The firms that build welding and machine-tending cells for small metal shops keep asking us for a mid-size arm, and we have none. I'd like a six-axis industrial robot arm with a hollow wrist, about 500 a year. It carries 10 kg at 1,648 mm from axis 1 to the wrist centre, as their cell layouts assume. The tool's centre of mass can sit 80 mm ahead of the flange and 80 mm off its axis. They want 220 deg/s on the first three axes, 400 on the wrist axes, 160 degrees of swing to either side, and 0.05 mm repeatability. A hose package 50 mm thick has to run inside the forearm and out through the flange.

It bolts to their floor pedestals: four M16 on a 280 mm square, with two 10 mm pins 216 mm apart, 160 mm ahead of axis 1. Their tools centre on a 71 mm spigot, with eight M4 screws and two 4 mm pins on a 64 mm circle. They also need two air lines for 12 mm hose at 8 bar and 24 signal wires at the elbow. Drives and the stop circuit stay in our cabinet. Expect grinding dust and coolant spray, so IP65, and ISO 10218-1 applies. If someone gets pinned, a person must be able to free any joint with the drives off. Keep the arm under 230 kg, because the installers' hoists take 250.

These buyers put three quotes side by side, so I want parts and labour under 9,000 euros without the cabinet. We have machining, grinding, sheet metal, welding, paint and an assembly hall. Foundries, forges, gear makers, moulders, extruders, heat treaters and electronics firms are all within reach.

---

**What the arm has to hold**

1. **Worst load: the arm stretched out level.** The links are 85, 640 and √(205² + 900²) = 923 mm, which gives the 1,648 mm. With estimated link masses, the moment about axis 2 is (30 kg × 0.32 m + 29 × 0.73 + 16 × 1.22 + 3 × 1.56 + 10 × 1.74) × 9.81 = 710 N m. About axis 3 it is roughly 250 N m. At the wrist, the tool's offset gives 98 N × √(155² + 80²) mm = 17 N m across axis 5 and 8 N m about axis 6.

**Getting the cables past axis 1**

2. **A hollow cycloidal reducer carries the turret.** Outside the 250 mm neck, a harness would have to pay out π × 250 × 320/360 = 700 mm for the swing, in the spatter. Through the middle it only twists. A fixed steel tube of 54 mm bore guards it, and a 0.8 m loop in the base takes the turn.

3. **Motor 1 stands beside the axis.** Its 34-tooth pinion drives a 96-tooth wheel, so the ratio is 32.54 × 96/34 = 91.9. The joint gives 490 N m rated and 1,225 peak, limited by the reducer.

4. **The reducer's main bearing limits the ramps.** It bears 1,764 N m of tilt in normal moves. The stretched arm puts about 780 N m on it at rest. Starting axis 2 to 245 deg/s in 0.5 s adds about 730. Braking a falling arm from full speed also adds the centrifugal pull, 72 kg m × (4.28/s)² × 0.265 m = 350 N m, which together passes the limit. The controller must therefore bar shorter ramps at full reach, and make this one longer; neither is set yet.

**One upright instead of a fork**

5. **The lower arm hangs on the right of a single upright.** A fork would support it on both sides, but it would close the side where the harness enters. Reducer 2 has its own main bearings, so it needs no second support.

6. **Axis 2 has no balancer.** A 3 kW motor at 101:1 gives 9.55 × 101 × 0.8 = 770 N m against 710 on estimated masses. Its brake holds 16 × 101 = 1,616 N m. Axis 3 has 4.77 × 93 × 0.8 = 355 N m against 250.

7. **Iron below, aluminium above.** The base is grey iron. The turret and lower arm are ductile iron, where stiffness counts and the lever is short. The elbow, forearm and wrist castings are A356, because each kilogram there loads axis 2 and counts against the hoist.

**Keeping 57 mm open to the flange**

8. **The bore is 57 mm.** An M4 thread on the 64 mm circle then has 1.5 mm of metal towards the bore and 1.5 mm towards the spigot. The package gets 7 mm of room.

9. **Motors 5 and 6 sit in the forearm's right-hand bulge.** Motors behind the elbow would need two concentric drive tubes round the bore. With 3 mm walls and three gaps of 1.5 mm these take 10.5 mm a side, and there is 7.5 mm between the 60 mm guide tube and the 75 mm sleeve. That ring carries the wrist leads instead.

10. **Hypoid gears turn the wrist.** Hollow strain-wave units would have less backlash, but three of them work against the price. Axes 4 and 5 have 67.5:1, and axis 6, which ends in a bevel pair, has 40:1. All three use the same 400 W motor and the same spur pinion. The rated torques are 60, 50 and 22 N m. Shims behind rings and bearings set mesh and preload.

11. **A turned tube makes up the reach.** One long forearm casting would need a deeper core and bore. The 6061 tube is 127 mm outside and 106 inside, and sees 156 N m / 103,500 mm³ = 1.5 MPa.

**Cables, hoses and freeing a person**

12. **The harness runs inside, except at two joints and at motors 1 to 4.** It leaves the turret in a free loop on the right of the shoulder, runs through the lower arm, and loops again into the elbow. These sleeved loops follow axes 2 and 3. In the elbow, the leads of motors 3 to 6 plug into a junction block.

13. **A clock spring takes axis 4.** The four wrist leads lie in 2.11 turns. They may move between 1.55 and 2.67, and half a turn each way needs 1.61 to 2.61.

14. **Brake buttons sit in the base, under a rubber cap.** An enable button and an axis button together feed 24 V to one brake. Behind a closed cover, six M3 screws would have to come out first, which is too slow with someone pinned. So the buttons are pressed through the cap, which bears their names and whose rim keeps spray out. The screwed frame round it stands 1.4 mm higher, against knocks. The buttons need a charged 24 V battery of 3.4 Ah in the cabinet, which neither the main switch nor the stop circuit may cut off. It is no part of the arm, so it must be added there. With no balancer, the arm drops when the brake of axis 2 or 3 opens, so a label above the buttons says to hold it up first, with a prop or a hoist.

15. **Axis 1 has a stop post, but no dog of its own.** A fixed dog would bar the full turn. Users bolt dogs to the turret's lugs where a cell needs a mechanical limit.

**Making 500 a year**

- Nine housings and covers are sand castings with 2.5 mm of stock on most machined faces. Patterns suit this volume, and cores give the hollow shapes that milling from solid would waste metal on.
- Shafts, tubes, hub, flange and round covers are turned, and seal tracks are ground or hard anodised. Lips climb a short cone at the end of each track.
- Spur gears are hobbed in 16MnCr5 and case-hardened.
- The connector and floor plates, retainers, gear shims and cable eyes are laser-cut. The motor plate, transfer case and wrist nose are milled. Gaskets are die-cut, except that of the brake buttons, which is moulded with its cap.
- Motors, reducers, bearings, seals, connectors and lapped hypoid and bevel sets are bought.

**Putting it together**

1. Bolt reducer 1 to turret and base. Fit the cable tube, thread the harness, then fit the floor plate and motor 1.
2. Fit reducer 2, the lower arm and motor 2.
3. Join forearm, tube and hollow shaft. Lay in the wrist leads, then slide in the guide tube. Fit motor 6, the transfer stage and motor 5.
4. Build and shim the wrist's gear housing, bolt it on with eight M5 screws, then add the bevel gear and the wrist body with its flange.
5. Build the elbow round the forearm, wind the leads into the cup, and fit reducer 3 and motor 3.
6. Mount the elbow, draw in the harness, plug it up and close the cover. Fit the connector plate last.
7. Leak test, grease, and set the zeros with gauges on the links' reamed or tapped holes.

In service, the encoder batteries change from outside, and the forearm cover opens onto motors 5 and 6.

**Check against the brief**

- **10 kg at 1,648 mm:** to be tested. On estimated masses axis 2 holds 710 of 770 N m, a margin of only 8%. The 60 N m left must also carry the hose package, and are used up by about 5.5 kg at 1.1 m. The links must be weighed before release; past 770, axis 2 needs a balancer.
- **Tool offset:** met; 17 N m against an allowed 22, and 8 against 9.8.
- **Speeds:** to be tested. 220 deg/s needs up to 3,700 rpm. Axes 5 and 6 together at 400 need 400/6 × (40 + 30) = 4,667 rpm at motor 6. The motors are rated at 3,000 rpm, so their short-time curves decide.
- **Swing:** met, 180 degrees each way against 160. Without user dogs, only the controller limits it.
- **Repeatability and IP65:** to be tested. Axis 5's 0.08 mm of backlash gives 2π × 75 × 0.08 / (60 × 2.7) = 0.23 mm at the flange against 0.05, and axis 4's gives up to 0.15 mm with the wrist bent, so both meshes must be shimmed closer unless the load holds the teeth on one flank. The EPDM bushes swell in oily coolant and must become NBR.
- **50 mm package:** the way is 57 mm at its narrowest. How far the package can bend at the ends of axis 5 is to be tested.
- **Pedestal and tool pattern:** met; four M16 holes on a 280 mm square, two 10 mm pin holes 216 mm apart and 160 mm ahead, a 71 mm spigot, and eight M4 and two 4 mm pin holes on 64 mm.
- **Air and signals at the elbow:** met; two ports for 12 mm hose, rated 10 bar against 8, and a 24-pin socket.
- **ISO 10218-1:** to be assessed.
- **Freeing a joint:** to be tested. The buttons need no tools, and in a power cut the battery can hold the largest brake open for a nominal 3.4 Ah / 0.9 A = 3.8 hours. The cabinet must be given that battery before release. The pinion of axis 5 has a lead angle of only 9 degrees. Greased steel rubs at about 0.1, under the tan 9° = 0.16 at which the pinion would lock, but the wrist may still be stiff to push back by hand. If so, the gear set needs a steeper lead. Whether a gloved finger finds the right button through the cap is to be tested too. The arm still drops when the brake of axis 2 or 3 opens and nobody has heeded the label. This stays open until the brake board pulses those brakes, to lower the arm in steps.
- **Mass:** met on the specified 200 kg against 230, which the first arm must confirm on the scales.
- **Cost:** not costed; parts and labour must be priced against 9,000 euros. Sand castings, hypoid wrist gears, and shared motors and pinions serve it.
- **Other weak spots:** the harness loops at shoulder and elbow can snag, spatter can burn through the cap of the brake buttons, and axis 2 needs ramps of 0.5 s or longer at full reach. Still to be added are guards for the loops, a hinged flap over the cap, and the ramp limit in the controller.

design.py (build123d, millimetres) builds the pieces and their assembly, and ends with product, the parts list, where each made piece names the folder of its shop programs. Its other words: bodies: what moves as one, the first standing still; joins: how the copies of a body hold; joints: a tree, each at 0 in the pose drawn; loops: pins that close a linkage; couples: gears, screws, belts and cables; cables: drawn only; order: each copy with the way it comes from, and how far; show: about six seconds of the product at work; stands: false if it is held, hung or bolted down; mounted: what a wall, door or bench holds; yearly: how many are made in a year; spec: the ratings, loads, sizes and flows of such a product; drives: what moves each axis; tools: tool points with their payload. Part 1 of 5:

FILE: design.py
"""Six-axis hollow-wrist industrial robot: 10 kg payload, 1,648 mm reach.

Each link has its own frame on its axis: X forward, Y to the robot's left, Z up, with the arm at its zero.
"""

import math
from bisect import bisect
from collections import namedtuple
from functools import cache
from itertools import accumulate

from build123d import *


# ---------------------------------------------------------------- axes
SHOULDER = (85, 490)  # axis 2: forward of axis 1, above the floor
ARM_LENGTH = 640
ELBOW_RISE = 205
WRIST_X = 900
FLANGE_X = 75
POSE = {1: 0, 2: -20, 3: 0, 4: 0, 5: 40, 6: 0}
RANGE = {1: (-180, 180), 2: (-100, 150), 3: (-200, 90), 4: (-180, 180), 5: (-180, 180), 6: (-360, 360)}
SPEED = {1: 265, 2: 245, 3: 280, 4: 440, 5: 460, 6: 730}

BASE = Rot(0, 0, 180)
TURRET = BASE * Rot(0, 0, POSE[1])
ARM = TURRET * Pos(SHOULDER[0], 0, SHOULDER[1]) * Rot(0, POSE[2], 0)
ELBOW = ARM * Pos(0, 0, ARM_LENGTH) * Rot(0, POSE[3], 0)
FOREARM = ELBOW * Pos(0, 0, ELBOW_RISE) * Rot(POSE[4], 0, 0)
WRIST_CENTRE = FOREARM * Pos(WRIST_X, 0, 0)
WRIST = WRIST_CENTRE * Rot(0, POSE[5], 0)
FLANGE = WRIST * Rot(POSE[6], 0, 0)

# ---------------------------------------------------------------- shop standards
STOCK = 2.5  # on the faces of a casting that are machined
SLIP = 0.02  # a pilot or shaft is this much under its bore
PLAY = 0.1  # the same for the large milled bores
TIGHT = 0.01  # interference of a bearing's ring that is pressed
FREE = 0.01  # play of one that slides; no bearing has both rings pressed
NIP = 0.2  # a clamped bearing ring stands this proud of its seat
SHIM = 0.5  # chosen from 0.3 to 0.7 at assembly, to set a gear's mesh or a bearing pair's preload
CORD, GLAND, GROOVE = 2, 1.6, 2.7  # an O-ring, and the depth and width of its room
FaceRing = namedtuple("FaceRing", "cord gland groove")  # the same between two faces, round a pilot
HUB_RING, NOSE_RING = FaceRing(1, 0.8, 1.3), FaceRing(1.5, 1.15, 1.9)  # the nose's also takes up the scatter of a bearing's width
RAMP = (1.2, 2.5)  # rise and length of the cone on which a seal's lip climbs its track
RUNNING_GAP = 2  # between a reducer's case and the link on its output
GAUGE_D, SMALL_GAUGE_D = 6, 3  # reamed holes in both links of a joint, which a pin gauge lines up to set the encoder's zero
LEAD_IN = 0.5
DRILL_POINT, REAMER_ROOM = 140, 0.6
PITCH = {3: 0.5, 4: 0.7, 5: 0.8, 6: 1, 8: 1.25, 10: 1.5, 12: 1.75}
CLEARANCE = {3: 3.4, 4: 4.5, 5: 5.5, 6: 6.6, 8: 9, 10: 11, 16: 18}
HEAD = {3: 5.5, 4: 7, 5: 8.5, 6: 10, 8: 13, 10: 16}
COUNTERBORE = {3: 6.5, 4: 8, 5: 10, 6: 11, 8: 15, 10: 18}
SUNK_HEAD = 2.24  # a countersunk head, in diameters
RC_EIGHTH = (9.73, 0.907)  # grease ports of axes 1 to 3: Rc1/8
HALF_INCH = (20.955, 1.814)  # air fittings: G1/2 in the wall, Rc1/2 for the supply
M10_FINE = (10, 1)  # grease ports of axes 4 to 6: M10 x 1
PLUG_LENGTH = 7
DOWEL_D, DOWEL_LENGTH, DOWEL_DEPTH = 4, 10, 5.5
DOWEL_SLOT = 5  # length of the slot for a dowel that only clocks a piece
ORIGIN = (0, 0)


# ---------------------------------------------------------------- places: planes whose z points out of the metal
def top(z, *points):
    return [Plane((x, y, z), (1, 0, 0), (0, 0, 1)) for x, y in points or [ORIGIN]]


def bottom(z, *points):
    return [Plane((x, y, z), (1, 0, 0), (0, 0, -1)) for x, y in points or [ORIGIN]]


def left(y, *points):
    return [Plane((x, y, z), (1, 0, 0), (0, 1, 0)) for x, z in points or [ORIGIN]]


def right(y, *points):
    return [Plane((x, y, z), (1, 0, 0), (0, -1, 0)) for x, z in points or [ORIGIN]]


def front(x, *points):
    return [Plane((x, y, z), (0, 1, 0), (1, 0, 0)) for y, z in points or [ORIGIN]]


def rear(x, *points):
    return [Plane((x, y, z), (0, 1, 0), (-1, 0, 0)) for y, z in points or [ORIGIN]]


def raised(places, height):
    return [place.offset(height) for place in places]


def polar(radius, angle, centre=ORIGIN):
    return centre[0] + radius * math.cos(math.radians(angle)), centre[1] + radius * math.sin(math.radians(angle))


def bolt_circle(diameter, count, start=0, centre=ORIGIN):
    return [polar(diameter / 2, start + k * 360 / count, centre) for k in range(count)]


def shifted(points, by):
    return [(u + by[0], v + by[1]) for u, v in points]


def grid(us, vs):
    return [(u, v) for u in us for v in vs]


# ---------------------------------------------------------------- sketches
def outline(corners):
    """A polygon; a corner (u, v, r) is rounded."""
    points, ends, edges = [Vector(*c[:2]) for c in corners], [], []
    for k, corner in enumerate(corners):
        p, radius = points[k], corner[2] if len(corner) > 2 else 0
        a, b = (points[k - 1] - p).normalized(), (points[(k + 1) % len(points)] - p).normalized()
        half = math.radians(a.get_angle(b)) / 2
        back = radius / math.tan(half)
        ends.append((p + a * back, p + (a + b).normalized() * (radius / math.sin(half) - radius) if radius else None, p + b * back))
    for (start, middle, end), (following, _, _) in zip(ends, ends[1:] + ends[:1]):
        if middle is not None:
            edges.append(Edge.make_three_point_arc(start, middle, end))
        if (following - end).length > 1e-6:
            edges.append(Edge.make_line(end, following))
    face = Face(Wire(edges))
    return face if face.normal_at().Z > 0 else -face


def rect(u0, u1, v0, v1, radius=0):
    return outline([(u0, v0, radius), (u1, v0, radius), (u1, v1, radius), (u0, v1, radius)])


def square(size, radius=0, centre=ORIGIN):
    return rect(centre[0] - size / 2, centre[0] + size / 2, centre[1] - size / 2, centre[1] + size / 2, radius)


def centred(size, radius, centre=ORIGIN):
    return rect(centre[0] - size[0] / 2, centre[0] + size[0] / 2, centre[1] - size[1] / 2, centre[1] + size[1] / 2, radius)


def disc(diameter, centre=ORIGIN):
    return Face(Wire.make_circle(diameter / 2, Plane((*centre, 0))))


def hexagon(across_flats):
    return outline(bolt_circle(across_flats / math.cos(math.radians(30)), 6))


def belt(*circles):
    """The outline round circles (u, v, r), which are listed anticlockwise."""
    ways = [math.degrees(math.atan2(b[1] - a[1], b[0] - a[0]) - math.acos((a[2] - b[2]) / math.dist(a[:2], b[:2]))) for a, b in zip(circles, circles[1:] + circles[:1])]
    edges = []
    for k, (u, v, r) in enumerate(circles):
        sweep, after = (ways[k] - ways[k - 1]) % 360, circles[(k + 1) % len(circles)]
        edges.append(Edge.make_three_point_arc(*(polar(r, ways[k - 1] + sweep * f, (u, v)) for f in (0, 0.5, 1))))
        edges.append(Edge.make_line(polar(r, ways[k], (u, v)), polar(after[2], ways[k], after[:2])))
    return Face(Wire(edges))


def oblong(ends, width):
    return belt(*((*end, width / 2) for end in ends))


def sector(inner, outer, start, end, centre=ORIGIN, radius=2):
    """A lug between two radii and two angles, which count from straight up toward the front."""
    return outline([(*polar(r, 90 - angle, centre), radius) for r, angle in ((inner, start), (outer, start), (outer, end), (inner, end))])


def chamfered(profile):
    """The (r, z) points of a turned profile that is given as (diameter, z) or (diameter, z, chamfer)."""
    points, out = [Vector(p[0] / 2, p[1]) for p in profile], []
    for k, p in enumerate(points):
        size = profile[k][2] if len(profile[k]) > 2 else 0
        sides = (points[k - 1], points[(k + 1) % len(points)]) if size else ()
        out += [p + (q - p).normalized() * size for q in sides] or [p]
    return [(round(p.X, 4), round(p.Y, 4)) for p in out]


def gear_sketch(module, teeth, backlash=0.05):
    """Involute teeth of 20 degrees, with a tooth on +X."""
    pitch, pressure = module * teeth / 2, math.radians(20)
    base, tip, root = pitch * math.cos(pressure), pitch + module, pitch - 1.25 * module
    involute = lambda angle: math.tan(angle) - angle
    half = lambda r: math.degrees((math.pi * module / 2 - backlash) / (2 * pitch) + involute(pressure) - involute(math.acos(min(base / r, 1))))
    flank = [max(base, pitch - 0.95 * module), pitch, tip]
    foot, edges = half(flank[0]) + math.degrees(0.2 * module / root), []
    for k in range(teeth):
        at, following = k * 360 / teeth, (k + 1) * 360 / teeth
        rising, falling = [polar(r, at - half(r)) for r in flank], [polar(r, at + half(r)) for r in flank[::-1]]
        edges += [Edge.make_line(polar(root, at - foot), rising[0]), Edge.make_three_point_arc(*rising), Edge.make_line(rising[-1], falling[0]),
                  Edge.make_three_point_arc(*falling), Edge.make_line(falling[-1], polar(root, at + foot)), Edge.make_line(polar(root, at + foot), polar(root, following - foot))]
    return Face(Wire(edges))


# ---------------------------------------------------------------- features
def extrude_x(sketch, x0, x1, mode=Mode.ADD):
    """The sketch's u and v are y and z."""
    return extrude(Plane.YZ.offset(x0) * sketch, x1 - x0, dir=(1, 0, 0), mode=mode)


def extrude_y(sketch, y0, y1, mode=Mode.ADD):
    """The sketch's u and v are x and z."""
    return extrude(Plane.XZ.offset(-y0) * sketch, y1 - y0, dir=(0, 1, 0), mode=mode)


def extrude_z(sketch, z0, z1, mode=Mode.ADD):
    return extrude(Plane.XY.offset(z0) * sketch, z1 - z0, dir=(0, 0, 1), mode=mode)


def extrude_from(places, sketch, height, mode=Mode.ADD):
    return extrude([place * sketch for place in places], height, dir=places[0].z_dir, mode=mode)


def revolve_about(places, corners, mode=Mode.ADD):
    """corners are (radius, height) or (radius, height, rounding) about the z of the place."""
    place = places[0]
    return revolve(Plane(place.origin, place.x_dir, -place.y_dir) * outline(corners), Axis(place.origin, place.z_dir), mode=mode)


def turn(profile, mode=Mode.ADD):
    return revolve_about(top(0), chamfered(profile), mode)


def ramp(track, end, way, rise=RAMP[0], length=RAMP[1]):
    """The lead-in of a seal's track, which runs that way from its end."""
    return [(track - 2 * rise, end), (track, end + way * length)]


def ring(bore, outside, z0, z1, chamfer=0.3):
    return [(bore, z0, chamfer), (outside, z0, chamfer), (outside, z1, chamfer), (bore, z1, chamfer)]


# A machined feature starts at its places and goes into the metal.
Cut = namedtuple("Cut", "kind name at d depth cored lead_in pitch through sketch", defaults=(0, 0, 0, False, None))


def faced(name, at, sketch, stock=STOCK):
    """Stock milled off down to the place; the sketch lies in the place's own x and y."""
    return Cut("pocket", name, raised(at, stock), 0, stock, sketch=sketch)


def pocket(name, at, sketch, depth):
    return Cut("pocket", name, at, 0, depth, sketch=sketch)


def faced_ring(name, at, diameter, cored=0, stock=STOCK):
    return Cut("bore", name, raised(at, stock), diameter, stock, cored)


def bored(name, at, diameter, depth, cored=0, lead_in=LEAD_IN):
    return Cut("bore", name, at, diameter, depth, cored, lead_in)


def bearing_seat(name, at, bearing, cored=0, lead_in=LEAD_IN, depth=0):
    return bored(name, at, bearing[1] - TIGHT, depth or bearing[2], cored, lead_in)


def sliding_seat(name, at, bearing, depth, cored=0):
    return bored(name, at, bearing[1] + FREE, depth, cored)


def face_groove(at, pilot, size, gap=0):
    return bored("O-ring groove", at, pilot + 2 * size.groove, size.gland - gap, pilot, 0)


def drilled(name, at, diameter, depth):
    return Cut("drill", name, at, diameter, depth)


def reamed(name, at, diameter, depth):
    return Cut("ream", name, at, diameter, depth)


def dowel_slot(place, toward, depth=DOWEL_DEPTH):
    """It points to the dowel or pilot that locates the piece, so that their distance may scatter."""
    line = place.to_local_coords(toward.origin)
    ends = bolt_circle(DOWEL_SLOT - DOWEL_D, 2, math.degrees(math.atan2(line.Y, line.X)))
    return Cut("slot", "dowel slot", [place], DOWEL_D + FREE, depth, sketch=oblong(ends, DOWEL_D + FREE))


def hole_and_slot(name, at, depth=DOWEL_DEPTH):
    """For two dowels that are pressed into the other piece: the first locates, the second clocks."""
    return [reamed(name, at[:1], DOWEL_D, depth), dowel_slot(at[1], at[0], depth)]


def radial_slots(at, depth=DOWEL_DEPTH):
    """For two dowels on opposite sides of the pilot that centres a gear."""
    return [dowel_slot(place, other, depth) for place, other in zip(at, at[::-1])]


def spot_faced(name, at, diameter, height):
    """A flat seat at the place, cut down from that height above it."""
    return Cut("spot face", name, raised(at, height), diameter, height)


def countersunk(name, at, size, depth):
    return Cut("countersink", name, at, size, depth)


def tapped(name, at, size, depth, through=False):
    diameter, pitch = size if isinstance(size, tuple) else (size, PITCH[size])
    return Cut("tap", name, at, diameter, depth, pitch=pitch, through=through)


def tap_drill(cut):
    steps = 20 if cut.d - cut.pitch <= 13 else 4
    return round((cut.d - cut.pitch) * steps) / steps


def cutter_shape(cut):
    """What one feature takes away, about z = 0."""
    if cut.kind == "profile":
        return Solid.extrude((square(200) - cut.sketch).face(), (0, 0, -cut.depth))
    if cut.sketch:
        return Solid.extrude(cut.sketch, (0, 0, -cut.depth))
    r, depth = cut.d / 2, cut.depth
    point = lambda radius, z: [(radius, -z), (0, -z - radius / math.tan(math.radians(DRILL_POINT / 2)))]
    if cut.kind == "drill":
        wall = [(r, 0), *point(r, depth)]
    elif cut.kind == "ream":
        wall = [(r, 0), (r, -depth), (r - 0.1, -depth), *point(r - 0.1, depth + REAMER_ROOM)]
    elif cut.kind == "countersink":
        head, shank = SUNK_HEAD * r + 0.05, CLEARANCE[cut.d] / 2
        wall = [(head, 0), (shank, shank - head), *point(shank, depth)]
    elif cut.kind == "tap" and not cut.through:
        wall = [(r, 0), (r, -depth), (tap_drill(cut) / 2, -depth), *point(tap_drill(cut) / 2, depth + 2 * cut.pitch)]
    else:
        wall = [(r + cut.lead_in, 0), *([(r, -cut.lead_in)] if cut.lead_in else []), (r, -depth), (0, -depth)]
    return Solid.revolve(Plane.XZ * outline([(0, 0), *wall]), 360, Axis.Z)


def machine(cuts):
    if cuts:
        add([place * shape for cut in cuts for shape in [cutter_shape(cut)] for place in cut.at], mode=Mode.SUBTRACT)


def threads(cuts):
    return [{"male": False, "d": cut.d, "pitch": cut.pitch, "from": list(place.origin), "to": list(place.offset(-cut.depth).origin)} for cut in cuts if cut.kind == "tap" for place in cut.at]


# ---------------------------------------------------------------- sculpted bodies
def link_section(x, y0, y1, z0, z1, n, mid):
    """The outline across x: y0 to y1 wide at height mid, z0 to z1 high; n (above, below) is 2 for an ellipse and 6 for nearly square."""
    y, half, edges = (y0 + y1) / 2, (y1 - y0) / 2, []
    for high, power in zip((z1 - mid, z0 - mid), n):
        turns = [k * math.pi / 400 for k in range(401)]
        rise = [abs(math.sin(t)) ** (2 / power) if 0 < k < 400 else 0 for k, t in enumerate(turns)]
        fine = [Vector(x, y + half * math.copysign(abs(math.cos(t)) ** (2 / power), math.cos(t)), mid + high * r) for t, r in zip(turns, rise)]
        run = [0, *accumulate((b - a).length for a, b in zip(fine, fine[1:]))]
        spots = [(bisect(run, s := run[-1] * k / 16) - 1, s) for k in range(1, 16)]
        points = [fine[0], *(fine[i] + (fine[i + 1] - fine[i]) * ((s - run[i]) / (run[i + 1] - run[i])) for i, s in spots), fine[-1]]
        ways = [Vector(0, 0, way * high).normalized() * (run[-1] / 16) for way in (1, -1)]
        edges.append(Edge.make_spline(points, ways, parameters=list(range(17)), scale=False))
    return Wire(edges)


def even(rows, count):
    """Rows at even steps, on curves that pass through the given ones and never overshoot them."""
    flat = [(*r[:5], *r[5], r[6]) for r in rows]
    steps = [math.hypot(b[0] - a[0], max(abs(v - u) for u, v in zip(a[1:5], b[1:5]))) for a, b in zip(flat, flat[1:])]
    rates = [[(v - u) / h for u, v in zip(a, b)] for a, b, h in zip(flat, flat[1:], steps)]
    slopes = [rates[0], *([2 * p * q / (p + q) if p * q > 0 else 0 for p, q in zip(a, b)] for a, b in zip(rates, rates[1:])), rates[-1]]
    out = []
    for i in range(count):
        s, k = i * sum(steps) / (count - 1), 0
        while k < len(steps) - 1 and s > steps[k]:
            s, k = s - steps[k], k + 1
        t, h = s / steps[k], steps[k]
        r = [(1 + 2 * t) * (1 - t) ** 2 * a + t * (1 - t) ** 2 * h * p + t * t * (3 - 2 * t) * b + t * t * (t - 1) * h * q for a, b, p, q in zip(flat[k], flat[k + 1], slopes[k], slopes[k + 1])]
        out.append((*r[:5], (r[5], r[6]), r[7]))
    return out


def sculpted(rows, at, count=24):
    """A smooth solid along the x of a plane, through rows (x, y0, y1, z0, z1, n, mid)."""
    return Solid.make_loft([at * link_section(*row) for row in even(rows, count)])


def inset(rows, wall):
    return [(x, y0 + wall, y1 - wall, z0 + wall, z1 - wall, n, mid) for x, y0, y1, z0, z1, n, mid in rows]


# ================================================================ drives
# frame, screw circle and size, pilot and its height, flange, case length, length with encoder, shaft, its shoulder and its length
Motor = namedtuple("Motor", "frame circle screw pilot pilot_height flange length overall shaft shoulder shaft_length")
MOTOR_130 = Motor(130, 145, 8, 110, 6, 14, 192, 232, 22, 12, 58)
MOTOR_110 = Motor(110, 130, 8, 95, 3, 12, 132, 172, 19, 12, 55)
MOTOR_60 = Motor(60, 70, 4, 50, 3, 7, 93, 113, 11, 10, 25.5)

# flange and its thickness, body, output; case screws (circle, size, count); output screws; ratio
Reducer = namedtuple("Reducer", "flange thickness body output case_screws output_screws ratio")
REDUCER_1 = Reducer(228, 22, 198, 160, (212, 8, 8), (125, 10, 9), 32.54)
REDUCER_2 = Reducer(189, 18, 160, 130, (174, 8, 12), (100, 10, 12), 101)
REDUCER_3 = Reducer(159, 16, 133, 112, (146, 6, 12), (86, 8, 10), 93)
REDUCER_PILOT = 22  # length of the case in its bore; the input side stands 4 further
REDUCER_O_RING = -6  # on the pilot of the case
# Hypoid pairs. Pinion: starts, lead (negative for a left hand), tip, root and neck diameters, length from its gear's shoulder, toothed length. Ring: teeth, their inner and outer diameter.
# sense: the way in which the pinion turns about its length as the ring turns forward
Hypoid = namedtuple("Hypoid", "starts lead tip root neck length toothed teeth inner outer sense")
HYPOID = {4: Hypoid(2, -8.4, 19, 14, 19, 85, 20, 60, 110, 134, 1), 5: Hypoid(2, -5.4, 13, 9.6, 14, 114.5, 15, 60, 64, 80, 1), 6: Hypoid(2, 6.6, 13, 9.6, 14, 131, 16, 40, 42, 53, 1)}
FLANK_ANGLES, TIP_CLEARANCE, BACKLASH = (30, 10), 0.2, 0.08
BEARING_32004, BEARING_30202 = (20, 42, 15), (15, 35, 11.75)  # taper-roller bearings of the pinions, in preloaded pairs, face to face
TAPER_WIDTHS = {BEARING_32004: (12, 15), BEARING_30202: (10, 11)}  # cup, cone
CUP_SHOULDER = {BEARING_32004: 36, BEARING_30202: 30}  # bore of what a cup stands on, which clears its cage, to DIN 5418
CAGE_ROOM = 2  # behind the back face of a 30202's cup
BEVEL_TEETH = (33, 44)  # on axis 5, on the flange
CENTRE_MODULE, CENTRE_TEETH, PINION_1_TEETH = 2, 96, 34
SPUR_MODULE, PINION_TEETH, WHEEL_TEETH, WHEEL_4_TEETH = 1, 24, 36, 54
SPUR_WIDTH, SPUR_NOSE, SPUR_NOSE_D, SPUR_NOSE_CHAMFER = 12, 4, 17, 0.7  # the chamfered nose bears on the inner ring of a 6901 only
SPUR_LENGTH = SPUR_WIDTH + SPUR_NOSE
# lip seals: shaft, seat, width
TUBE_SEAL, NOSE_SEAL, CUP_SEAL, HUB_SEAL, FLANGE_SEAL, REAR_SEAL = (60, 72, 7), (130, 142, 7), (80, 100, 7), (75, 85, 5), (76, 86, 5), (62, 68, 4)
SHAFT_SEAL = (15, 21, 3)
WRIST_MESH = SPUR_MODULE * (PINION_TEETH + WHEEL_TEETH) / 2


KEYS = {11: (4, 12, 1.8), 19: (6, 32, 2.8), 22: (6, 32, 2.8), 68: (4, 12, 1.8)}  # DIN 6885, by shaft: width, length, depth in the hub


def key_floor(shaft):
    width, _, hub = KEYS[shaft]
    return shaft / 2 + hub - 0.3 - width


def key_outline(shaft):
    width, length, _ = KEYS[shaft]
    return oblong(grid((0,), ((width - length) / 2, (length - width) / 2)), width)


def key_seat(shaft, middle, oversize=0):
    """In the +x side of a shaft along z."""
    return Cut("slot", "key seat", front((shaft + oversize) / 2, (0, middle)), KEYS[shaft][0], (shaft + oversize) / 2 - key_floor(shaft), sketch=key_outline(shaft))


def end_thread(shaft, z, way):
    """The tapped hole in the end of a shaft; way is the side to which that end looks."""
    size = 4 if shaft < 15 else 6
    return [tapped("end screw", (top if way > 0 else bottom)(z), size, 2.5 * size)]


def motor_holes(motor, centre=ORIGIN):
    return bolt_circle(motor.circle, 4, 45, centre)


def holes_of(screws, centre=ORIGIN):
    circle, _, count = screws
    return bolt_circle(circle, count, 180 / count, centre)


# ================================================================ base
FOOT, FOOT_HEIGHT, FOOT_CORNER, FOOT_RELIEF, FOOT_PAD = 350, 25, 18, 6, 88
ANCHORS = grid((-140, 140), (-140, 140))  # four M16 floor bolts
BASE_PINS = grid((160,), (-108, 108))  # two 10 H8 locating pins
BARREL_TOP, NECK_TOP, NECK_D, NECK_BORE = 189, 248, 250, 234
BARREL = [(0, 10), (173, 10), (173, FOOT_HEIGHT - 1), (166, FOOT_HEIGHT - 1, 6), (159, BARREL_TOP, 10), (139, BARREL_TOP, 4), (137, 203, 5), (NECK_D / 2, 203, 4), (NECK_D / 2, NECK_TOP + STOCK), (0, NECK_TOP + STOCK)]
DECK = (180, 200)  # underside and top of the seat of reducer 1
DECK_PILOT = 4
BARREL_ROOM = [(0, -5), (143, -5), (143, 22, 3), (155, 32, 6), (149, 178, 10), (112, 178, 6), (106, 184, 6), (84, 184, 4), (80, DECK[0] - STOCK, 2), (0, DECK[0] - STOCK)]
NECK_ROOM = [(0, DECK[1] + STOCK), (77, DECK[1] + STOCK), (77, DECK[1] + DECK_PILOT + STOCK), (88, DECK[1] + DECK_PILOT + STOCK), (90, 197, 4), (NECK_BORE / 2, 197, 5), (NECK_BORE / 2, 260), (0, 260)]
DRAIN, DRAIN_D, DRAIN_DEPTH = right(-139, (0, 196)), 6, 30  # lets water out of the neck, below the seal of reducer 1
BOX_REAR, BOX_HALF, BOX_BOTTOM, BOX_WALL = -230, 98, 8, 10
BOX_PLAN = [(BOX_REAR - STOCK, -BOX_HALF), (-126, -BOX_HALF, 30), (-90, -128), (-90, 128), (-126, BOX_HALF, 30), (BOX_REAR - STOCK, BOX_HALF)]
BOX_COVE = [(BOX_HALF + 10, FOOT_HEIGHT - 2), (BOX_HALF + 10, FOOT_HEIGHT + 1), (BOX_HALF + 1, FOOT_HEIGHT + 1, 8), (BOX_HALF + 1, FOOT_HEIGHT + 10)]
BOX_MOUTH = (-80, 80, 28, 168)
STOP_TOP, STOP_SEAT = 226, 196
STOP_BLOCK = [(-222, -56, 4), (-180, -56, 4), (-180, -40, 3), (-197, -24, 8), (-197, 24, 8), (-180, 40, 3), (-180, 56, 4), (-222, 56, 4)]
STOP_POST = [(-150, STOP_SEAT), (-150, 238, 4), (-197, 238, 5.5), (-203, 244, 3), (-219, 244, 3), (-219, STOP_SEAT)]
POST_WIDTH, POST_SCREWS, POST_SEAT = 26, grid((-181, -162), (0,)), 210
GAUGE_1_AT = (-145, -40)  # through the turret's rim into the base, at 0
PLATE_SCREWS = [*grid((-89, 89), (18, 72, 126, 179)), *grid((-30, 30), (18, 179))]
FLOOR_PLATE_D, FLOOR_PLATE_SEAT = 316, 7
FLOOR_SCREWS = bolt_circle(302, 8, 22.5)
TUBE_D, TUBE_BORE, TUBE_PILOT, TUBE_TOP = 60, 54, 62, 319  # cable tube
TUBE_SCREWS, TUBE_FLANGE, TUBE_O_RING = bolt_circle(80, 4, 45), 6, 188
BASE_EARTH, PLATE_EARTH, LUG = polar(72, 160), (-29, 94), 0.8  # earth screws, on bare metal
GASKET, GASKET_FREE = 0.8, 1  # squeezed and as cut
PLATE, PLATE_OUTLINE = 6, (-96, 96, 11, 186, 6)  # connector plate
PLATE_BACK = BOX_REAR - GASKET
PLATE_FACE = PLATE_BACK - PLATE
SOCKET_AT, SOCKET_WINDOW, SOCKET_SPAN = (1, 110), (35, 112), (32, 130)  # heavy connector of size 24B
SOCKET_HOLES = grid(*((-span / 2, span / 2) for span in SOCKET_SPAN))
SOCKET_SCREWS = shifted(SOCKET_HOLES, SOCKET_AT)
M20_FINE, BULKHEAD_THREAD = (20, 1.5), 14  # signal sockets: M20 x 1.5
BASE_UNIONS, BASE_SIGNAL = ((-56, 45), (-56, 78)), (-56, 110)
BATTERY_AT, BATTERY_WINDOW, BATTERY_FLANGE, BATTERY_DEPTH = (-56, 148), (47, 18), 4, 56  # changed from outside
BATTERY_HOLES = grid((0,), (-15, 15))
BATTERY_SCREWS = shifted(BATTERY_HOLES, BATTERY_AT)
CLIP_RADIUS, CLIP_ANGLE, CLIP_BORE, CLIP_D, CLIP_TAB, CLIP_REACH = 95, 225, 34, 40, 2, 28  # grips the fixed end of the harness loop, 35.5 across, on the floor plate
CLIP_WIDTH = 20
CLIP_SCREW = polar(CLIP_RADIUS - CLIP_REACH, CLIP_ANGLE)
BOARD_AT, BOARD_SIZE, BOARD_THICKNESS, SPACER = (56, 98), (42, 128), 1.6, 10  # brake release board
BOARD_SPACERS, BOARD_HOLE, BOARD_RADIUS = grid((-17, 17), (-26, 8, 42)), 3.2, 2
BOARD_HOLES, BUTTON_PITCH, BOARD_PLUG = [(u, -v) for u, v in BOARD_SPACERS], 13, 56
BUTTON_WINDOW = (18, 98)
BRAKE_COVER, BRAKE_COVER_SCREWS = (46, 126, 6), grid((-18, 18), (-57, 0, 57))  # frames the rubber cap through which the buttons are pressed
CAP_WALL, CAP_ROOM, CAP_GAP = 1, 3.5, 0.5  # the cap's rubber, its room over the gasket, and its gap to the frame
BRAKE_LABEL, BRAKE_LABEL_AT = (44, 20, 0.8), (60, 173)

# ================================================================ turret
TURRET_BOTTOM, RIM_TOP, RIM_D, TURRET_DECK = 250, 272, 320, 322
TURRET_BODY = [(0, TURRET_BOTTOM - STOCK), (RIM_D / 2, TURRET_BOTTOM - STOCK), (RIM_D / 2, RIM_TOP, 3), (137, RIM_TOP, 8), (131, TURRET_DECK, 4), (0, TURRET_DECK)]
CENTRE_BEARING_Z, CENTRE_BEARING, CENTRE_BOSS_TOP = 302, (70, 90, 10), 330  # 6814 ball bearing
TUBE_WAY, TUBE_BUSH_LENGTH = TUBE_D + 4, 9.5  # the bush above the cable tube turns with the turret
CENTRE_TEETH_Z, CENTRE_SCREWS = (284, 298), (84, 5, 6)
TURRET_ROOM = [(0, 240), (96, 240), (96, 270, 4), (120, 282, 8), (118, 310, 8), (58, 310, 4), (55, CENTRE_BEARING_Z - STOCK, 2), (42, CENTRE_BEARING_Z - STOCK), (42, 309), (29, 309), (29, 335), (0, 335)]
FORK_LUGS, FORK_LUG_FACE, FORK_LUG_WIDTH, FORK_HOLE_Z = (-87, 62), 162, 42, 265  # M12 holes for the forklift pockets
MOTOR_1_AT, MOTOR_1_FACE, MOTOR_1_PAD, MOTOR_1_PAD_HEIGHT = (-50, 120), 355, 132, 17
MOTOR_1_FACED = (-152, 36, 48, 300, 50.5)  # as far as a disc cutter gets beside the upright
CLAMP_HOLES = [(23, 98), (-126, 148)]
PINION_WELL = [(0, 269), (45, 269, 16), (62, 341), (0, 341)]
PINION_ROOM = [(0, 276), (39, 276, 7), (46, 345), (46, 365), (0, 365)]
SHOULDER_D, SHOULDER_RIM, SHOULDER_WEB, SHOULDER_FACE = 202, 32, 20, -48
UPRIGHT_FOOT = ((-104, 300), (104, 300))
UPRIGHT_FRONT = [(SHOULDER_RIM, 600), (SHOULDER_RIM, 450, 60), (58, 280), (-72, 280), (SHOULDER_FACE - STOCK, 385, 60), (SHOULDER_FACE - STOCK, 600)]
RIB, WEB = 11, 13
MOTOR_2_FACE, MOTOR_2_PAD = 75, 132
REDUCER_2_SEAT = -22
NICHE_D, NICHE_TOP = 88, 418
RIM_BOSSES = [(87, 0), (87, 90), (87, 270)]  # pairs of M6 holes for accessories
SHOULDER_STOPS = ((119, 138, 154, 168), (112, 134, -146, -130))  # radii and angles; the lower arm's zero mark passes inside the forward one
STOP_RIB = (98, 120, SHOULDER_STOPS[1][2], -124)  # ties the rear stop, whose root the niche takes, to the ring of reducer 2
SADDLE_SEAT, SADDLE_AT, SADDLE_SPAN = 342, (44, -102), 64
GAUGE_2_RADIUS, GAUGE_2_ANGLES = 107, (26, 6)  # on the turret and on the lower arm, from upright: they line up at +20

# ================================================================ lower arm
# along the arm; rear and front edge; outer and inner face; fullness inside and outside; widest line
ARM_ROWS = [(-98, -14, 14, -140, -126, (2, 2), -133), (-92, -35, 35, -150, -116, (2.2, 2.2), -133), (-78, -60, 60, -162, -108, (2.4, 2.3), -134), (-50, -85, 85, -180, -102, (2.6, 2.4), -136),
            (0, -101, 99, -203, -98, (2.6, 2.5), -140), (65, -107, 85, -221, -98, (2.3, 2.7), -144), (150, -122, 52, -230, -104, (1.9, 2.8), -149), (225, -128, 31, -230, -107, (1.8, 2.8), -150),
            (330, -130, 21, -230, -108, (1.8, 2.8), -150), (435, -124, 25, -229, -107, (1.8, 2.8), -150), (505, -114, 39, -222, -104, (1.9, 2.8), -149), (577, -101, 64, -205, -98, (2.2, 2.7), -144),
            (640, -88, 87, -184, -96, (2.6, 2.6), -139), (683, -76, 76, -168, -100, (2.6, 2.5), -136), (710, -52, 52, -156, -108, (2.4, 2.4), -134), (722, -30, 30, -148, -116, (2.2, 2.2), -133), (727, -12, 12, -140, -126, (2, 2), -133)]
ALONG_ARM = Plane((0, 0, 0), (0, 0, 1), (0, 1, 0))
ARM_WALL = 6
# height of the axis, face, hub diameter at the face and at its root, recess, screw seat, reducer
Hub = namedtuple("Hub", "z face d root recess seat reducer")
ARM_HUBS = (Hub(0, -50, 184, 191, 136, -74, REDUCER_2), Hub(ARM_LENGTH, -47, 160, 168, 120, -69, REDUCER_3))
OUTPUT_PILOT = 6
ARM_STOPS = ((0, (100, 136, -26, 0), -70), (ARM_LENGTH, (94, 130, 174, 204), -80))
ARM_PADS, ARM_PAD_FACE = ((-35, 152), (-38, 498)), -233
GAUGE_HOLDER_AT, GAUGE_HOLDER_FACE = (-31, ARM_LENGTH - 86), -66  # the wall of the elbow passes this boss until the stop is met
GAUGE_3_AT = (-12, -92)  # from axis 3, in the lower arm and in the elbow, at 0
EYE_FACES, EYE_ANGLES, EYE_REACH, EYE_SPAN = (-227, -214), (100, 260), 88, 36  # the eyes hold the harness on axes 2 and 3
EYE_RELIEF = 4  # their threads begin this far down, which gives the screws length to stretch

# ================================================================ elbow
ELBOW_D, ELBOW_FACE, ELBOW_RIM, ELBOW_WEB = 170, -45, 56, 22
MOTOR_3_FACE, MOTOR_3_PAD = 45, 113
REDUCER_3_SEAT = -21
AXIS_4 = (0, ELBOW_RISE)
BARREL_REAR, BARREL_NOSE = 78, 206
ELBOW_BARREL = [(0, BARREL_REAR - STOCK), (97, BARREL_REAR - STOCK), (98, 150, 200), (93, 191, 9), (82, 192, 2), (80, BARREL_NOSE + STOCK), (0, BARREL_NOSE + STOCK)]
BEARING_4_X, BEARING_4 = 162, (80, 165, 22)  # RU124 crossed-roller bearing
BEARING_4_INNER, BEARING_4_OUTER = (97, 5, 10), (148, 5, 10)
CUP_D = 168
CASE_BOTTOM, CASE_RIGHT, CASE_LEFT, CASE_WALL = 50, -72, 96, 7
CASE_SIDE = [(BARREL_REAR - STOCK, CASE_BOTTOM - STOCK), (174, CASE_BOTTOM - STOCK, 4), (204, 78, 8), (188, 214), (BARREL_REAR - STOCK, 214)]
CASE_PLAN = [(70, CASE_RIGHT), (210, CASE_RIGHT), (210, 74), (184, CASE_LEFT + STOCK), (70, CASE_LEFT + STOCK)]
LEFT_CHEEK = [(179, 54), (134, 8, 6), (100, 8, 6), (BARREL_REAR - STOCK, 44), (BARREL_REAR - STOCK, 54)]
RIGHT_CHEEK = [(203, 78), (192, 48, 20), (152, 12, 8), (96, 22, 6), (BARREL_REAR, 52), (BARREL_REAR, 78)]
CHEEK_INSIDE = (-61, 66)
JUNCTION_MOUTH = [(92, 58, 8), (108, 32, 6), (132, 32, 6), (166, 66, 8), (166, 186, 8), (92, 186, 8)]
COVER_SCREWS = [(176, 199), (85, 199), (176, 72), (84, 72), (118, 21)]
COVER_SLOTS = [(1, 0), (-1, 0), (1, 0), (-1, 0), (0, -1)]  # the way in which the recess of each screw runs out
MOTOR_4_AT, MOTOR_4_FACE = (135, -8), 44
PINION_4_AT = (MOTOR_4_AT[0], MOTOR_4_AT[1] + SPUR_MODULE * (PINION_TEETH + WHEEL_4_TEETH) / 2)
GEAR_4_SHOULDER, GEAR_FLOOR_4, RETAINER_4 = 74, 75.5, 5
PINION_4_BEARINGS = (GEAR_FLOOR_4 + SHIM, 118)  # back faces of the two cups
MOTOR_PLATE_SCREWS = [(104, 49), (162, 55), (116, -47), (154, -47)]
MOTOR_PLATE, MOTOR_PLATE_DOWELS = [(98, -55, 6), (171, -55, 6), (171, 64, 6), (126, 64, 20), (98, 56, 7)], [(106, -20), (164, -20)]
MOTOR_PLATE_SEAT = [(97, -59, 7.5), (186, -59, 7.5), (186, 65, 7.5), (126, 65, 20), (97, 56.8, 7.5)]
RETAINER_4_SCREWS = bolt_circle(50, 6, 0)
REAR_SCREWS = bolt_circle(181, 6, 0)
HARNESS_PORT, HARNESS_PORT_D = (167, 86), 42  # in the one sector of the right wall that never passes the lower arm
AIR_OUTLET_AT, OUTLET_FACE, OUTLET_SIZE, ELBOW_SIGNAL = (155, 48), -75, (50, 26, 23), (-52, 102)  # the air hoses end outside the housing, in line with the harness
OUTLET_PORTS, OUTLET_HOLES, OUTLET_SEAT = grid((-12, 12), (0,)), grid((0,), (-8, 8)), 18
ELBOW_STOP, ELBOW_STOP_FACE = (106, 130, 48, 80), -92  # the lower arm's lug meets it 3 degrees past each end of the range
JUNCTION_AT, JUNCTION_SEAT, JUNCTION_SCREWS = (139, 100), 84, grid((140, 154), (146,))  # the plugs between the harness and the leads of motors 3 to 6
JUNCTION_SIZE, JUNCTION_FACE, JUNCTION_EAR = (46, 70, 22), 98, 5  # its plugs stand proud of the housing, where fingers reach their latches
JUNCTION_COLUMNS, JUNCTION_ROWS = {"power": 12, "encoder": -12}, {3: -21, 4: -3, 5: 12, 6: 27}  # from its middle
# Crimp plugs of 2 x 3 contacts: their pitch; width, height and length of the housing, and how much of it is in the socket; width and height of the latch.
Plug = namedtuple("Plug", "pitch width height length nose latch")
LARGE_PLUG = Plug(5.7, 18, 13, 24, 12, (6, 4))  # Mega-Fit size, 25 A, for motor 3
SMALL_PLUG = Plug(3, 10, 8.5, 14, 6, (4, 2.5))  # Micro-Fit+ size, 10 A, for motors 4 to 6 and the encoders
PLUG_PLAY, PLUG_BARB, PLUG_CATCH = 0.1, 0.6, 1.5
LEADS_AT, LEADS_D = (93.5, 145), 20  # way of the wrist leads into the cup; the last plug needs 18.8 beside the other three leads
GREASE_4_AT = (46, 69)  # inlet of axis 4
CHIN_HOLES, CHIN_FACE = grid((-54, -34), (78,)), 205
TOP_PADS, TOP_PAD_FACE = (102, 142), ELBOW_RISE + 102

# faceted cover: sections (z, half outline) from its tip to its top
FACETS = [(14, [(136, 0), (132, 6), (119, 9), (104, 6), (100, 0)]), (54, [(183, 0), (170, 55), (133, 74), (93, 55), (79, 0)]), (209, [(183, 0), (178, 9), (131, 17), (84, 9), (79, 0)])]
FACET_ROOM = [(32, [(138, 0), (134, 20), (123, 27), (108, 20), (104, 0)]), (56, [(165, 0), (163, 51), (133, 68), (97, 51), (95, 0)]), (186, [(165, 0), (165, 12), (131, 20), (95, 12), (95, 0)])]
COVER_SEAT = 5

# ================================================================ forearm
TUBE_X, FOREARM_X, WRIST_JOINT = 215, 395, 742
EXTENSION_D, FOREARM_D, WAY_D, HOLLOW = 127, 129, 78, 57
TUBE_REAR_SCREWS, TUBE_FRONT_SCREWS = (116, 5, 10), (92, 6, 8)
TUBE_REAR_HOLES = bolt_circle(TUBE_REAR_SCREWS[0], TUBE_REAR_SCREWS[2])
TUBE_DOWEL, HOLLOW_SHAFT_DOWEL = polar(TUBE_FRONT_SCREWS[0] / 2, 90), polar(TUBE_REAR_SCREWS[0] / 2, 90)
ALONG_FOREARM = Plane((0, 0, 0), (1, 0, 0), (0, 1, 0))
# along the forearm; height; right and left side; fullness left and right; widest line
FOREARM_ROWS = [(392, -64.5, 64.5, -64.5, 64.5, (2, 2), 0), (400, -64.5, 64.5, -68, 64.5, (2, 2.1), 0), (416, -65, 65, -98, 64.5, (2, 3), 0), (436, -66, 66, -119, 64.5, (2, 4.2), 0), (480, -66, 66, -125, 64.5, (2, 5), 0),
                (600, -66, 66, -132, 64.5, (2, 5), 0), (700, -66, 66, -132, 64.5, (2, 5), 0), (746, -64, 64, -132, 64.5, (2, 5), 0)]
FOREARM_ROOM = [(411, -57, 57, -60, 58, (2, 2), 0), (422, -59, 59, -94, 59, (2, 3), 0), (440, -61, 61, -114, 59.5, (2, 4.2), 0), (480, -61, 61, -120.5, 59.5, (2, 5), 0),
                (600, -61, 61, -127.5, 59.5, (2, 5), 0), (700, -61, 61, -127.5, 59.5, (2, 5), 0), (731, -60, 60, -127.5, 59.5, (2, 5), 0)]
SCOOP_FLOOR, FLOOR_WALL = -29, 6
TROUGH = [(SCOOP_FLOOR, -58, 26), (80, -58), (80, 58), (SCOOP_FLOOR, 58, 26)]
SCOOP = [(588, 70), (642, SCOOP_FLOOR, 90), (760, SCOOP_FLOOR), (760, 70)]
THROAT_END = 560  # the funnel's throat is bored in line with the guide tube, to the size of the wrist bore, and runs out here
FUNNEL = [(0, 490), (HOLLOW / 2 - 1, 490), (HOLLOW / 2 - 1, 530), (HOLLOW / 2, THROAT_END, 24), (59, 600, 40), (59, 720), (0, 720)]
FUNNEL_WALL = [(0, 500), (35.5, 500), (35.5, 555, 20), (66, 594), (66, 750), (0, 750)]
GUIDE_D, GUIDE_REAR, GUIDE_SEAT = 60, 63, (500, 520)
COLLAR_X, COLLAR_LENGTH, COLLAR_GAP, COLLAR_ANGLE = 124, 16, 25, 210  # centres the guide tube in the hollow shaft, and holds the wrist leads in its gap
TIE_X, TIE_WIDTH = 414, 4.8
LID_SLOPE, LID_AT = -7.5, (725, -110)  # joint of the forearm cover
LID_SCREWS = [(-278, 51), (-100, 55), (-16, 47), (-16, -47), (-100, -55), (-278, -51)]
LID_SEAT = 11
FRONT_WALL = 732
PINION_5_AT, PINION_6_AT = (-89, 21), (-96, -19)  # hypoid pinions
SHAFT_AT = polar(WRIST_MESH, 26, PINION_5_AT)
MOTOR_6_AT = polar(WRIST_MESH, 26, PINION_6_AT)
MOTOR_5_AT = polar(WRIST_MESH, 255, SHAFT_AT)
MOTOR_5_FACE, TRANSFER_LID, TRANSFER_FOOT, TRANSFER_EAR = 552, 12, -39, -47
TRANSFER_JOINT, TRANSFER_FLOOR = MOTOR_5_FACE + TRANSFER_LID, MOTOR_5_FACE + MOTOR_60.shoulder + SPUR_LENGTH + 1
TRANSFER_FRONT = TRANSFER_FLOOR + 10  # leaves motor 6 room to draw its pinion out of the front wall and swing out through the cover's opening
TRANSFER_OUTLINE = [(-100, -36, 6), (TRANSFER_FOOT - 1, -36, 6), (TRANSFER_FOOT - 1, 57, 14), (-78, 57, 14), (-100, 35, 8)]
TRANSFER_SCREWS, TRANSFER_DOWELS = grid((571, 584), (-46,)), grid((571,), (-28, 8))
TRANSFER_LID_SCREWS, TRANSFER_LID_DOWELS = [(-87, 40), (-90, -30), (-56, -30)], [(-93, 10), (-73, -30)]
TRANSFER_PLUGS = right(TRANSFER_OUTLINE[0][0], *grid((572,), (-3, 23)))
BEARING_6901, BEARING_6805 = (12, 24, 6), (25, 37, 7)
SHAFT_SEAL_BACK = BEARING_6901[2] + SHAFT_SEAL[2] + 0.7  # from the outer face of its bearing
WRIST_DOWELS = [(-104, 44), (-56, -49)]
TUBE_SPIGOT, TUBE_BORE_D, TUBE_WEB = 108, 106, 339
INNER_SCREWS = grid((-37,), (-43, -14.5, 14.5, 43))
OUTER_SCREWS = [*grid((-124,), (-14, 14)), *grid((-121,), (-32, 32))]
ZERO_PAD_X = 409
FOREARM_PAD, FOREARM_PAD_Z = (565, -30), (62, 68)
FOREARM_PAD_HOLES, FOREARM_BOSS = shifted(grid((-10, 10), (0,)), FOREARM_PAD), (14, 55)  # blind, in a boss beside the transfer case: its width and underside

# ================================================================ wrist
NECK_ROWS = [(738, -64, 64, -132, 10, (2, 5), 0), (760, -60, 60, -131, 10, (2, 5), -4), (790, -51, 51, -127, 0, (2, 4.6), -20), (820, -45, 45, -122, -20, (2, 4.6), -40), (845, -44, 44, -119, -30, (2, 4.6), -50), (895, -45, 45, -109, -30, (2, 4.2), -50)]
NECK_PLAN = [(730, SCOOP_FLOOR), (774, SCOOP_FLOOR, 12), (802, -62, 40), (900, -62), (900, -140), (730, -140)]
WRIST_D, HOUSING_FACE, HOUSING_BACK = 116, -60, -105
BEARING_5_Y, BEARING_5 = -67, (70, 86, 8)  # RA7008 crossed-roller bearing
BEARING_5_BACK = BEARING_5_Y - BEARING_5[2]
GEAR_ROOM_D = 101
CLAMP_SCREWS, WRIST_COVER_SCREWS = bolt_circle(93, 6, 0), bolt_circle(108, 8, 0)
CLAMP_THREAD = 6.5  # tapped through from the face under the hub, as the gear room's wall stands close; the screws' locking compound seals them
HEAD_SEAT = 778
GEAR_SHOULDER, RETAINER, CLAMP_RING = 762, 6, 3
GEAR_FLOOR = GEAR_SHOULDER + RETAINER
PINION_BEARINGS = (GEAR_FLOOR + SHIM, 837)  # back faces of the two cups
RETAINER_SCREWS = [(-100, -42.5), (-79.5, -1), (-85, 44.5), (-105.5, 3)]  # three of them stand round each bearing
GAUGE_5_Y, GAUGE_6_X = (-65, -55.5), 62  # on top of housing and hub, at 0; on top of the nose, in line with a pin hole of the flange

RING_5_SCREWS, SHAFT_SCREWS, HUB_BEARINGS = (54, 4, 6), (17, 4, 4), (-57, -78)
RING_5_DOWELS, SHAFT_DOWELS = bolt_circle(RING_5_SCREWS[0], 2), bolt_circle(SHAFT_SCREWS[0], 2)  # these carry the torque
BODY_FACE, BODY_BACK, BODY_D, BODY_PILOT = -33, -52, 114, 72
NOTCH_RADIUS, NOTCH_ANGLES = 51, (120, 150, 210, 240)
BODY_SCREWS = [polar(NOTCH_RADIUS, angle) for angle in (*NOTCH_ANGLES, 180)] + [polar(43, angle) for angle in (90, 270)]
RING_REAR, RING_FRONT, RING_D = 21, 57, 103
RING_BOSSES, RING_BOSS_D, RING_BOSS_FACE = grid((46,), (-35, 35)), 17, 50
BEARING_6_X, BEARING_6 = 51, (80, 96, 8)  # RA8008 crossed-roller bearing
NOSE_SCREWS, NOSE_SEAT, NOSE_FRONT = bolt_circle(105, 4, 45), 62, 70
BODY_SEAT, BODY_FLOOR, NOSE_SEAL_X = -38.5, 26.5, 62.5
FLANGE_D, FLANGE_SPIGOT = 76, 71
TOOL_SCREWS, TOOL_PINS = bolt_circle(64, 8, 22.5), bolt_circle(64, 2, 90)


# ================================================================ castings
@cache
def base_casting():
    with BuildPart() as casting:
        extrude_z(square(FOOT, FOOT_CORNER), FOOT_RELIEF, FOOT_HEIGHT)
        fillet(casting.edges().group_by(Axis.Z)[-1], 2)
        extrude_z(square(FOOT, FOOT_CORNER), -STOCK, FOOT_RELIEF)
        extrude_y(outline([(-FOOT_PAD - 6, -STOCK), (FOOT_PAD + 6, -STOCK), (FOOT_PAD - 2, FOOT_RELIEF), (2 - FOOT_PAD, FOOT_RELIEF)]), -FOOT, FOOT, Mode.SUBTRACT)
        extrude_x(outline([(-FOOT_PAD - 6, -STOCK), (FOOT_PAD + 6, -STOCK), (FOOT_PAD - 2, FOOT_RELIEF), (2 - FOOT_PAD, FOOT_RELIEF)]), -FOOT, FOOT, Mode.SUBTRACT)
        extrude_z(disc(FLOOR_PLATE_D + 6), -STOCK, FOOT_RELIEF, Mode.SUBTRACT)
        extrude_z(disc(FLOOR_PLATE_D - 4), FLOOR_PLATE_SEAT - STOCK, FOOT_RELIEF)
        revolve_about(top(0), BARREL)
        # connector box, blended into the barrel
        box = extrude_z(outline(BOX_PLAN), BOX_BOTTOM, BARREL_TOP - 0.5, Mode.PRIVATE)
        add(box.fillet(5, [edge for edge in box.edges().group_by(Axis.Z)[-1] if BOX_REAR < edge.center().X < -95]))
        extrude_x(outline(BOX_COVE + [(-u, *rest) for u, *rest in BOX_COVE[::-1]]), 4 - FOOT / 2, -120)
        extrude_z(outline(STOP_BLOCK), BARREL_TOP - 2, STOP_TOP)
        extrude_z(rect(-199, -148, -16, 16, 4), BARREL_TOP - 2, STOP_SEAT + STOCK)
        revolve_about(top(0), BARREL_ROOM, Mode.SUBTRACT)
        revolve_about(top(0), NECK_ROOM, Mode.SUBTRACT)
        extrude_z(disc(TUBE_PILOT - 2 * STOCK), DECK[0] - 10, DECK[1] + 10, Mode.SUBTRACT)
        extrude_x(rect(BOX_WALL - BOX_HALF, BOX_HALF - BOX_WALL, 26, 177, 8), BOX_REAR + 16, -100, Mode.SUBTRACT)
        extrude_x(rect(*BOX_MOUTH, 8), BOX_REAR - 10, BOX_REAR + 16, Mode.SUBTRACT)
    return casting.part


def base_cuts():
    pad = FOOT / 2 - FOOT_PAD + 8
    return [
        faced("foot pads", bottom(0, *grid((-FOOT_PAD - pad / 2 + 2, FOOT_PAD + pad / 2 - 2), (-FOOT_PAD - pad / 2 + 2, FOOT_PAD + pad / 2 - 2))), square(pad + 24, 26)),
        faced_ring("floor plate seat", bottom(FLOOR_PLATE_SEAT), FLOOR_PLATE_D + 1, 284),
        faced_ring("underside of the deck", bottom(DECK[0]), 164, 48),
        bored("lead-in for the O-ring", bottom(DECK[0]), TUBE_PILOT - 1, 3, TUBE_PILOT - 2 * STOCK, 1.5),
        drilled("floor bolt holes", bottom(0, *ANCHORS), CLEARANCE[16], FOOT_HEIGHT + 1),
        reamed("locating pin holes", bottom(0, *BASE_PINS), 10, 14),
        drilled("reducer screw holes", bottom(DECK[0], *holes_of(REDUCER_1.output_screws)), CLEARANCE[10], DECK[1] - DECK[0] + 4),
        tapped("cable tube and earth screws", bottom(DECK[0], *TUBE_SCREWS, BASE_EARTH), 5, 12),
        tapped("floor plate screws", bottom(FLOOR_PLATE_SEAT, *FLOOR_SCREWS), 5, 11),
        faced_ring("top of the neck", top(NECK_TOP), NECK_D + 6, NECK_BORE - 2),
        faced_ring("rim of the reducer seat", top(DECK[1] + DECK_PILOT), 182, 152),
        bored("reducer seat", top(DECK[1] + DECK_PILOT), REDUCER_1.output, DECK_PILOT, 48, 1),
        bored("cable tube pilot", top(DECK[1]), TUBE_PILOT, DECK[1] - DECK[0] + 1, TUBE_PILOT - 2 * STOCK),
        spot_faced("floor bolt seats", top(FOOT_HEIGHT - 1.5, *ANCHORS), 34, 2),
        faced("stop post seat", top(STOP_SEAT), rect(-195, -142, -22, 22, 11)),
        pocket("slot for the stop post", top(STOP_TOP), rect(-240, -142, -(POST_WIDTH + PLAY) / 2, (POST_WIDTH + PLAY) / 2, 10.5), STOP_TOP - STOP_SEAT),
        tapped("stop post screws", top(STOP_SEAT, *POST_SCREWS), 8, 13),
        reamed("gauge hole", top(BARREL_TOP, GAUGE_1_AT), GAUGE_D, 6),
        faced("connector face", rear(BOX_REAR), rect(-BOX_HALF - 12, BOX_HALF + 12, -BARREL_TOP - 12, 4, 26)),
        tapped("connector plate screws", rear(BOX_REAR, *PLATE_SCREWS), 5, 11),
        drilled("drain", DRAIN, DRAIN_D, DRAIN_DEPTH),
    ]


def make_base():
    with BuildPart() as part:
        add(base_casting())
        machine(base_cuts())
    return part.part


def boss_pair(radius, angle, centre, span=16):
    """Two holes side by side on a rim."""
    middle = polar(radius, angle, centre)
    return [polar(span / 2, angle + way, middle) for way in (90, -90)]


def reducer_room(reducer, seat, face, motor, motor_face):
    """The cored way through a joint housing, with stock in its seats: (radius, y)."""
    floor = seat + REDUCER_PILOT
    return [(0, face - 10), (reducer.flange / 2 - STOCK, face - 10), (reducer.flange / 2 - STOCK, seat - STOCK), (reducer.body / 2 - STOCK, seat - STOCK), (reducer.body / 2 - STOCK, floor - 1),
            (reducer.body / 2 - 8, floor + 9, 3), (motor.pilot / 2 - 4, floor + 9, 4), (motor.pilot / 2 - 4, motor_face + 10), (0, motor_face + 10)]


def reducer_seat_cuts(reducer, centre, seat, face):
    _, size, _ = reducer.case_screws
    return [
        bored("room for the reducer's flange", right(face, centre), reducer.flange + 1, seat - face - STOCK - 0.5, reducer.flange - 2 * STOCK, 1),
        faced_ring("reducer seat", right(seat, centre), reducer.flange + 1, reducer.body - 2 * STOCK, STOCK + 0.5),
        bored("reducer pilot", right(seat, centre), reducer.body, REDUCER_PILOT + 2, reducer.body - 10, 1),
        tapped("reducer screws", right(seat, *holes_of(reducer.case_screws, centre)), size, 2 * size + 4),
    ]


def motor_seat_cuts(name, side, level, centre, motor, pad, depth, through=False):
    return [
        faced(f"{name} pad", side(level), pad),
        bored(f"{name} pilot", side(level, centre), motor.pilot, motor.pilot_height + 1, motor.pilot - 20),
        tapped(f"{name} screws", side(level, *motor_holes(motor, centre)), motor.screw, depth, through),
    ]


SHOULDER_PLUG = Plane((SHOULDER[0], 2, SHOULDER[1]), (0, 1, 0), (math.sin(math.radians(55)), 0, math.cos(math.radians(55))))
TURRET_PLUGS = [*left(176, (MOTOR_1_AT[0], 302)), *right(-135, (-12, 296)), *left(SHOULDER_WEB + 6, polar(78, 160, SHOULDER)), SHOULDER_PLUG.offset(SHOULDER_D / 2 + 2)]


@cache
def turret_casting():
    disc_2 = disc(SHOULDER_D, SHOULDER)
    side = lambda less: belt((*UPRIGHT_FOOT[0], 14 - less), (*UPRIGHT_FOOT[1], 14 - less), (*SHOULDER, SHOULDER_D / 2 - less))
    with BuildPart() as upright:
        extrude_y(side(0), -80, 70)
        extrude_x(outline(UPRIGHT_FRONT), -150, 200, Mode.INTERSECT)
        extrude_y(side(RIB) & rect(-150, 200, TURRET_DECK - 1, 600), SHOULDER_WEB, 70, Mode.SUBTRACT)
        extrude_y((side(RIB) & rect(-150, 200, TURRET_DECK - 1, 600)) - disc_2, -80, SHOULDER_WEB - WEB, Mode.SUBTRACT)
        extrude_y(square(MOTOR_2_PAD, 12, SHOULDER), SHOULDER_WEB - 1, MOTOR_2_FACE + STOCK)
        for radius, angle in RIM_BOSSES:
            extrude_y(oblong(boss_pair(radius, angle, SHOULDER), 17), SHOULDER_WEB - 1, SHOULDER_RIM + 1)
        for stop in SHOULDER_STOPS:
            extrude_y(sector(*stop, SHOULDER, 3), -90, SHOULDER_WEB - WEB + 1)
        extrude_y(sector(*STOP_RIB, SHOULDER), SHOULDER_FACE + 3, SHOULDER_WEB - WEB + 1)
        extrude_y(sector(96, 116, 14, 40, SHOULDER), SHOULDER_FACE + 3, -16)  # zero mark of axis 2
        extrude_from(TURRET_PLUGS[2:3], disc(18), -8)
        extrude_from(TURRET_PLUGS[3:], disc(20), -8)
        extrude_z(disc(NICHE_D + 18) & outline([(6, 10), (-70, 10), (-70, -70), (2, -70)]), TURRET_DECK - 4, NICHE_TOP + 8)  # shroud behind the harness
        revolve_about(top(0), [(0, TURRET_DECK - 1), (NICHE_D / 2, TURRET_DECK - 1), (NICHE_D / 2, NICHE_TOP - 20, 18), (0, NICHE_TOP)], Mode.SUBTRACT)
        revolve_about(left(0, SHOULDER), reducer_room(REDUCER_2, REDUCER_2_SEAT, SHOULDER_FACE, MOTOR_130, MOTOR_2_FACE), Mode.SUBTRACT)
    with BuildPart() as casting:
        revolve_about(top(0), TURRET_BODY)
        for x in FORK_LUGS:
            extrude_y(rect(x - FORK_LUG_WIDTH / 2, x + FORK_LUG_WIDTH / 2, TURRET_BOTTOM - STOCK, 280, 2), -FORK_LUG_FACE, FORK_LUG_FACE)
        add(upright.part)
        # well and pad of motor 1, with its cable bosses
        revolve_about(top(0, MOTOR_1_AT), PINION_WELL)
        extrude_z(square(MOTOR_1_PAD, 13, MOTOR_1_AT), MOTOR_1_FACE - MOTOR_1_PAD_HEIGHT, MOTOR_1_FACE + STOCK)
        extrude_z(rect(12, 32, 84, 108, 5), TURRET_DECK - 6, MOTOR_1_FACE + STOCK)
        extrude_y(outline([(-100, 300), (-112, 316), (-136, 316, 3), (-136, MOTOR_1_FACE + STOCK, 3), (-90, MOTOR_1_FACE + STOCK), (-90, 300)]), 136, 160)
        extrude_y(rect(-80, -22, 324, 333, 3), 150, 183)
        extrude_from(TURRET_PLUGS[:1], disc(22), -12)
        extrude_from(TURRET_PLUGS[1:2], disc(22), -12)
        extrude_x(rect(-52, -32, 290, 312, 3), 110, 132)  # label pad
        extrude_z(disc(NICHE_D - 4), TURRET_DECK - 2, CENTRE_BOSS_TOP)
        extrude_z(rect(SADDLE_AT[0] - 41, SADDLE_AT[0] + 41, SADDLE_AT[1] - 8, SADDLE_AT[1] + 8, 7), RIM_TOP - 1, SADDLE_SEAT + STOCK)
        revolve_about(top(0), TURRET_ROOM, Mode.SUBTRACT)
        revolve_about(top(0, MOTOR_1_AT), PINION_ROOM, Mode.SUBTRACT)
    return casting.part


SADDLE_SCREWS = grid((SADDLE_AT[0] - SADDLE_SPAN / 2, SADDLE_AT[0] + SADDLE_SPAN / 2), (SADDLE_AT[1],))
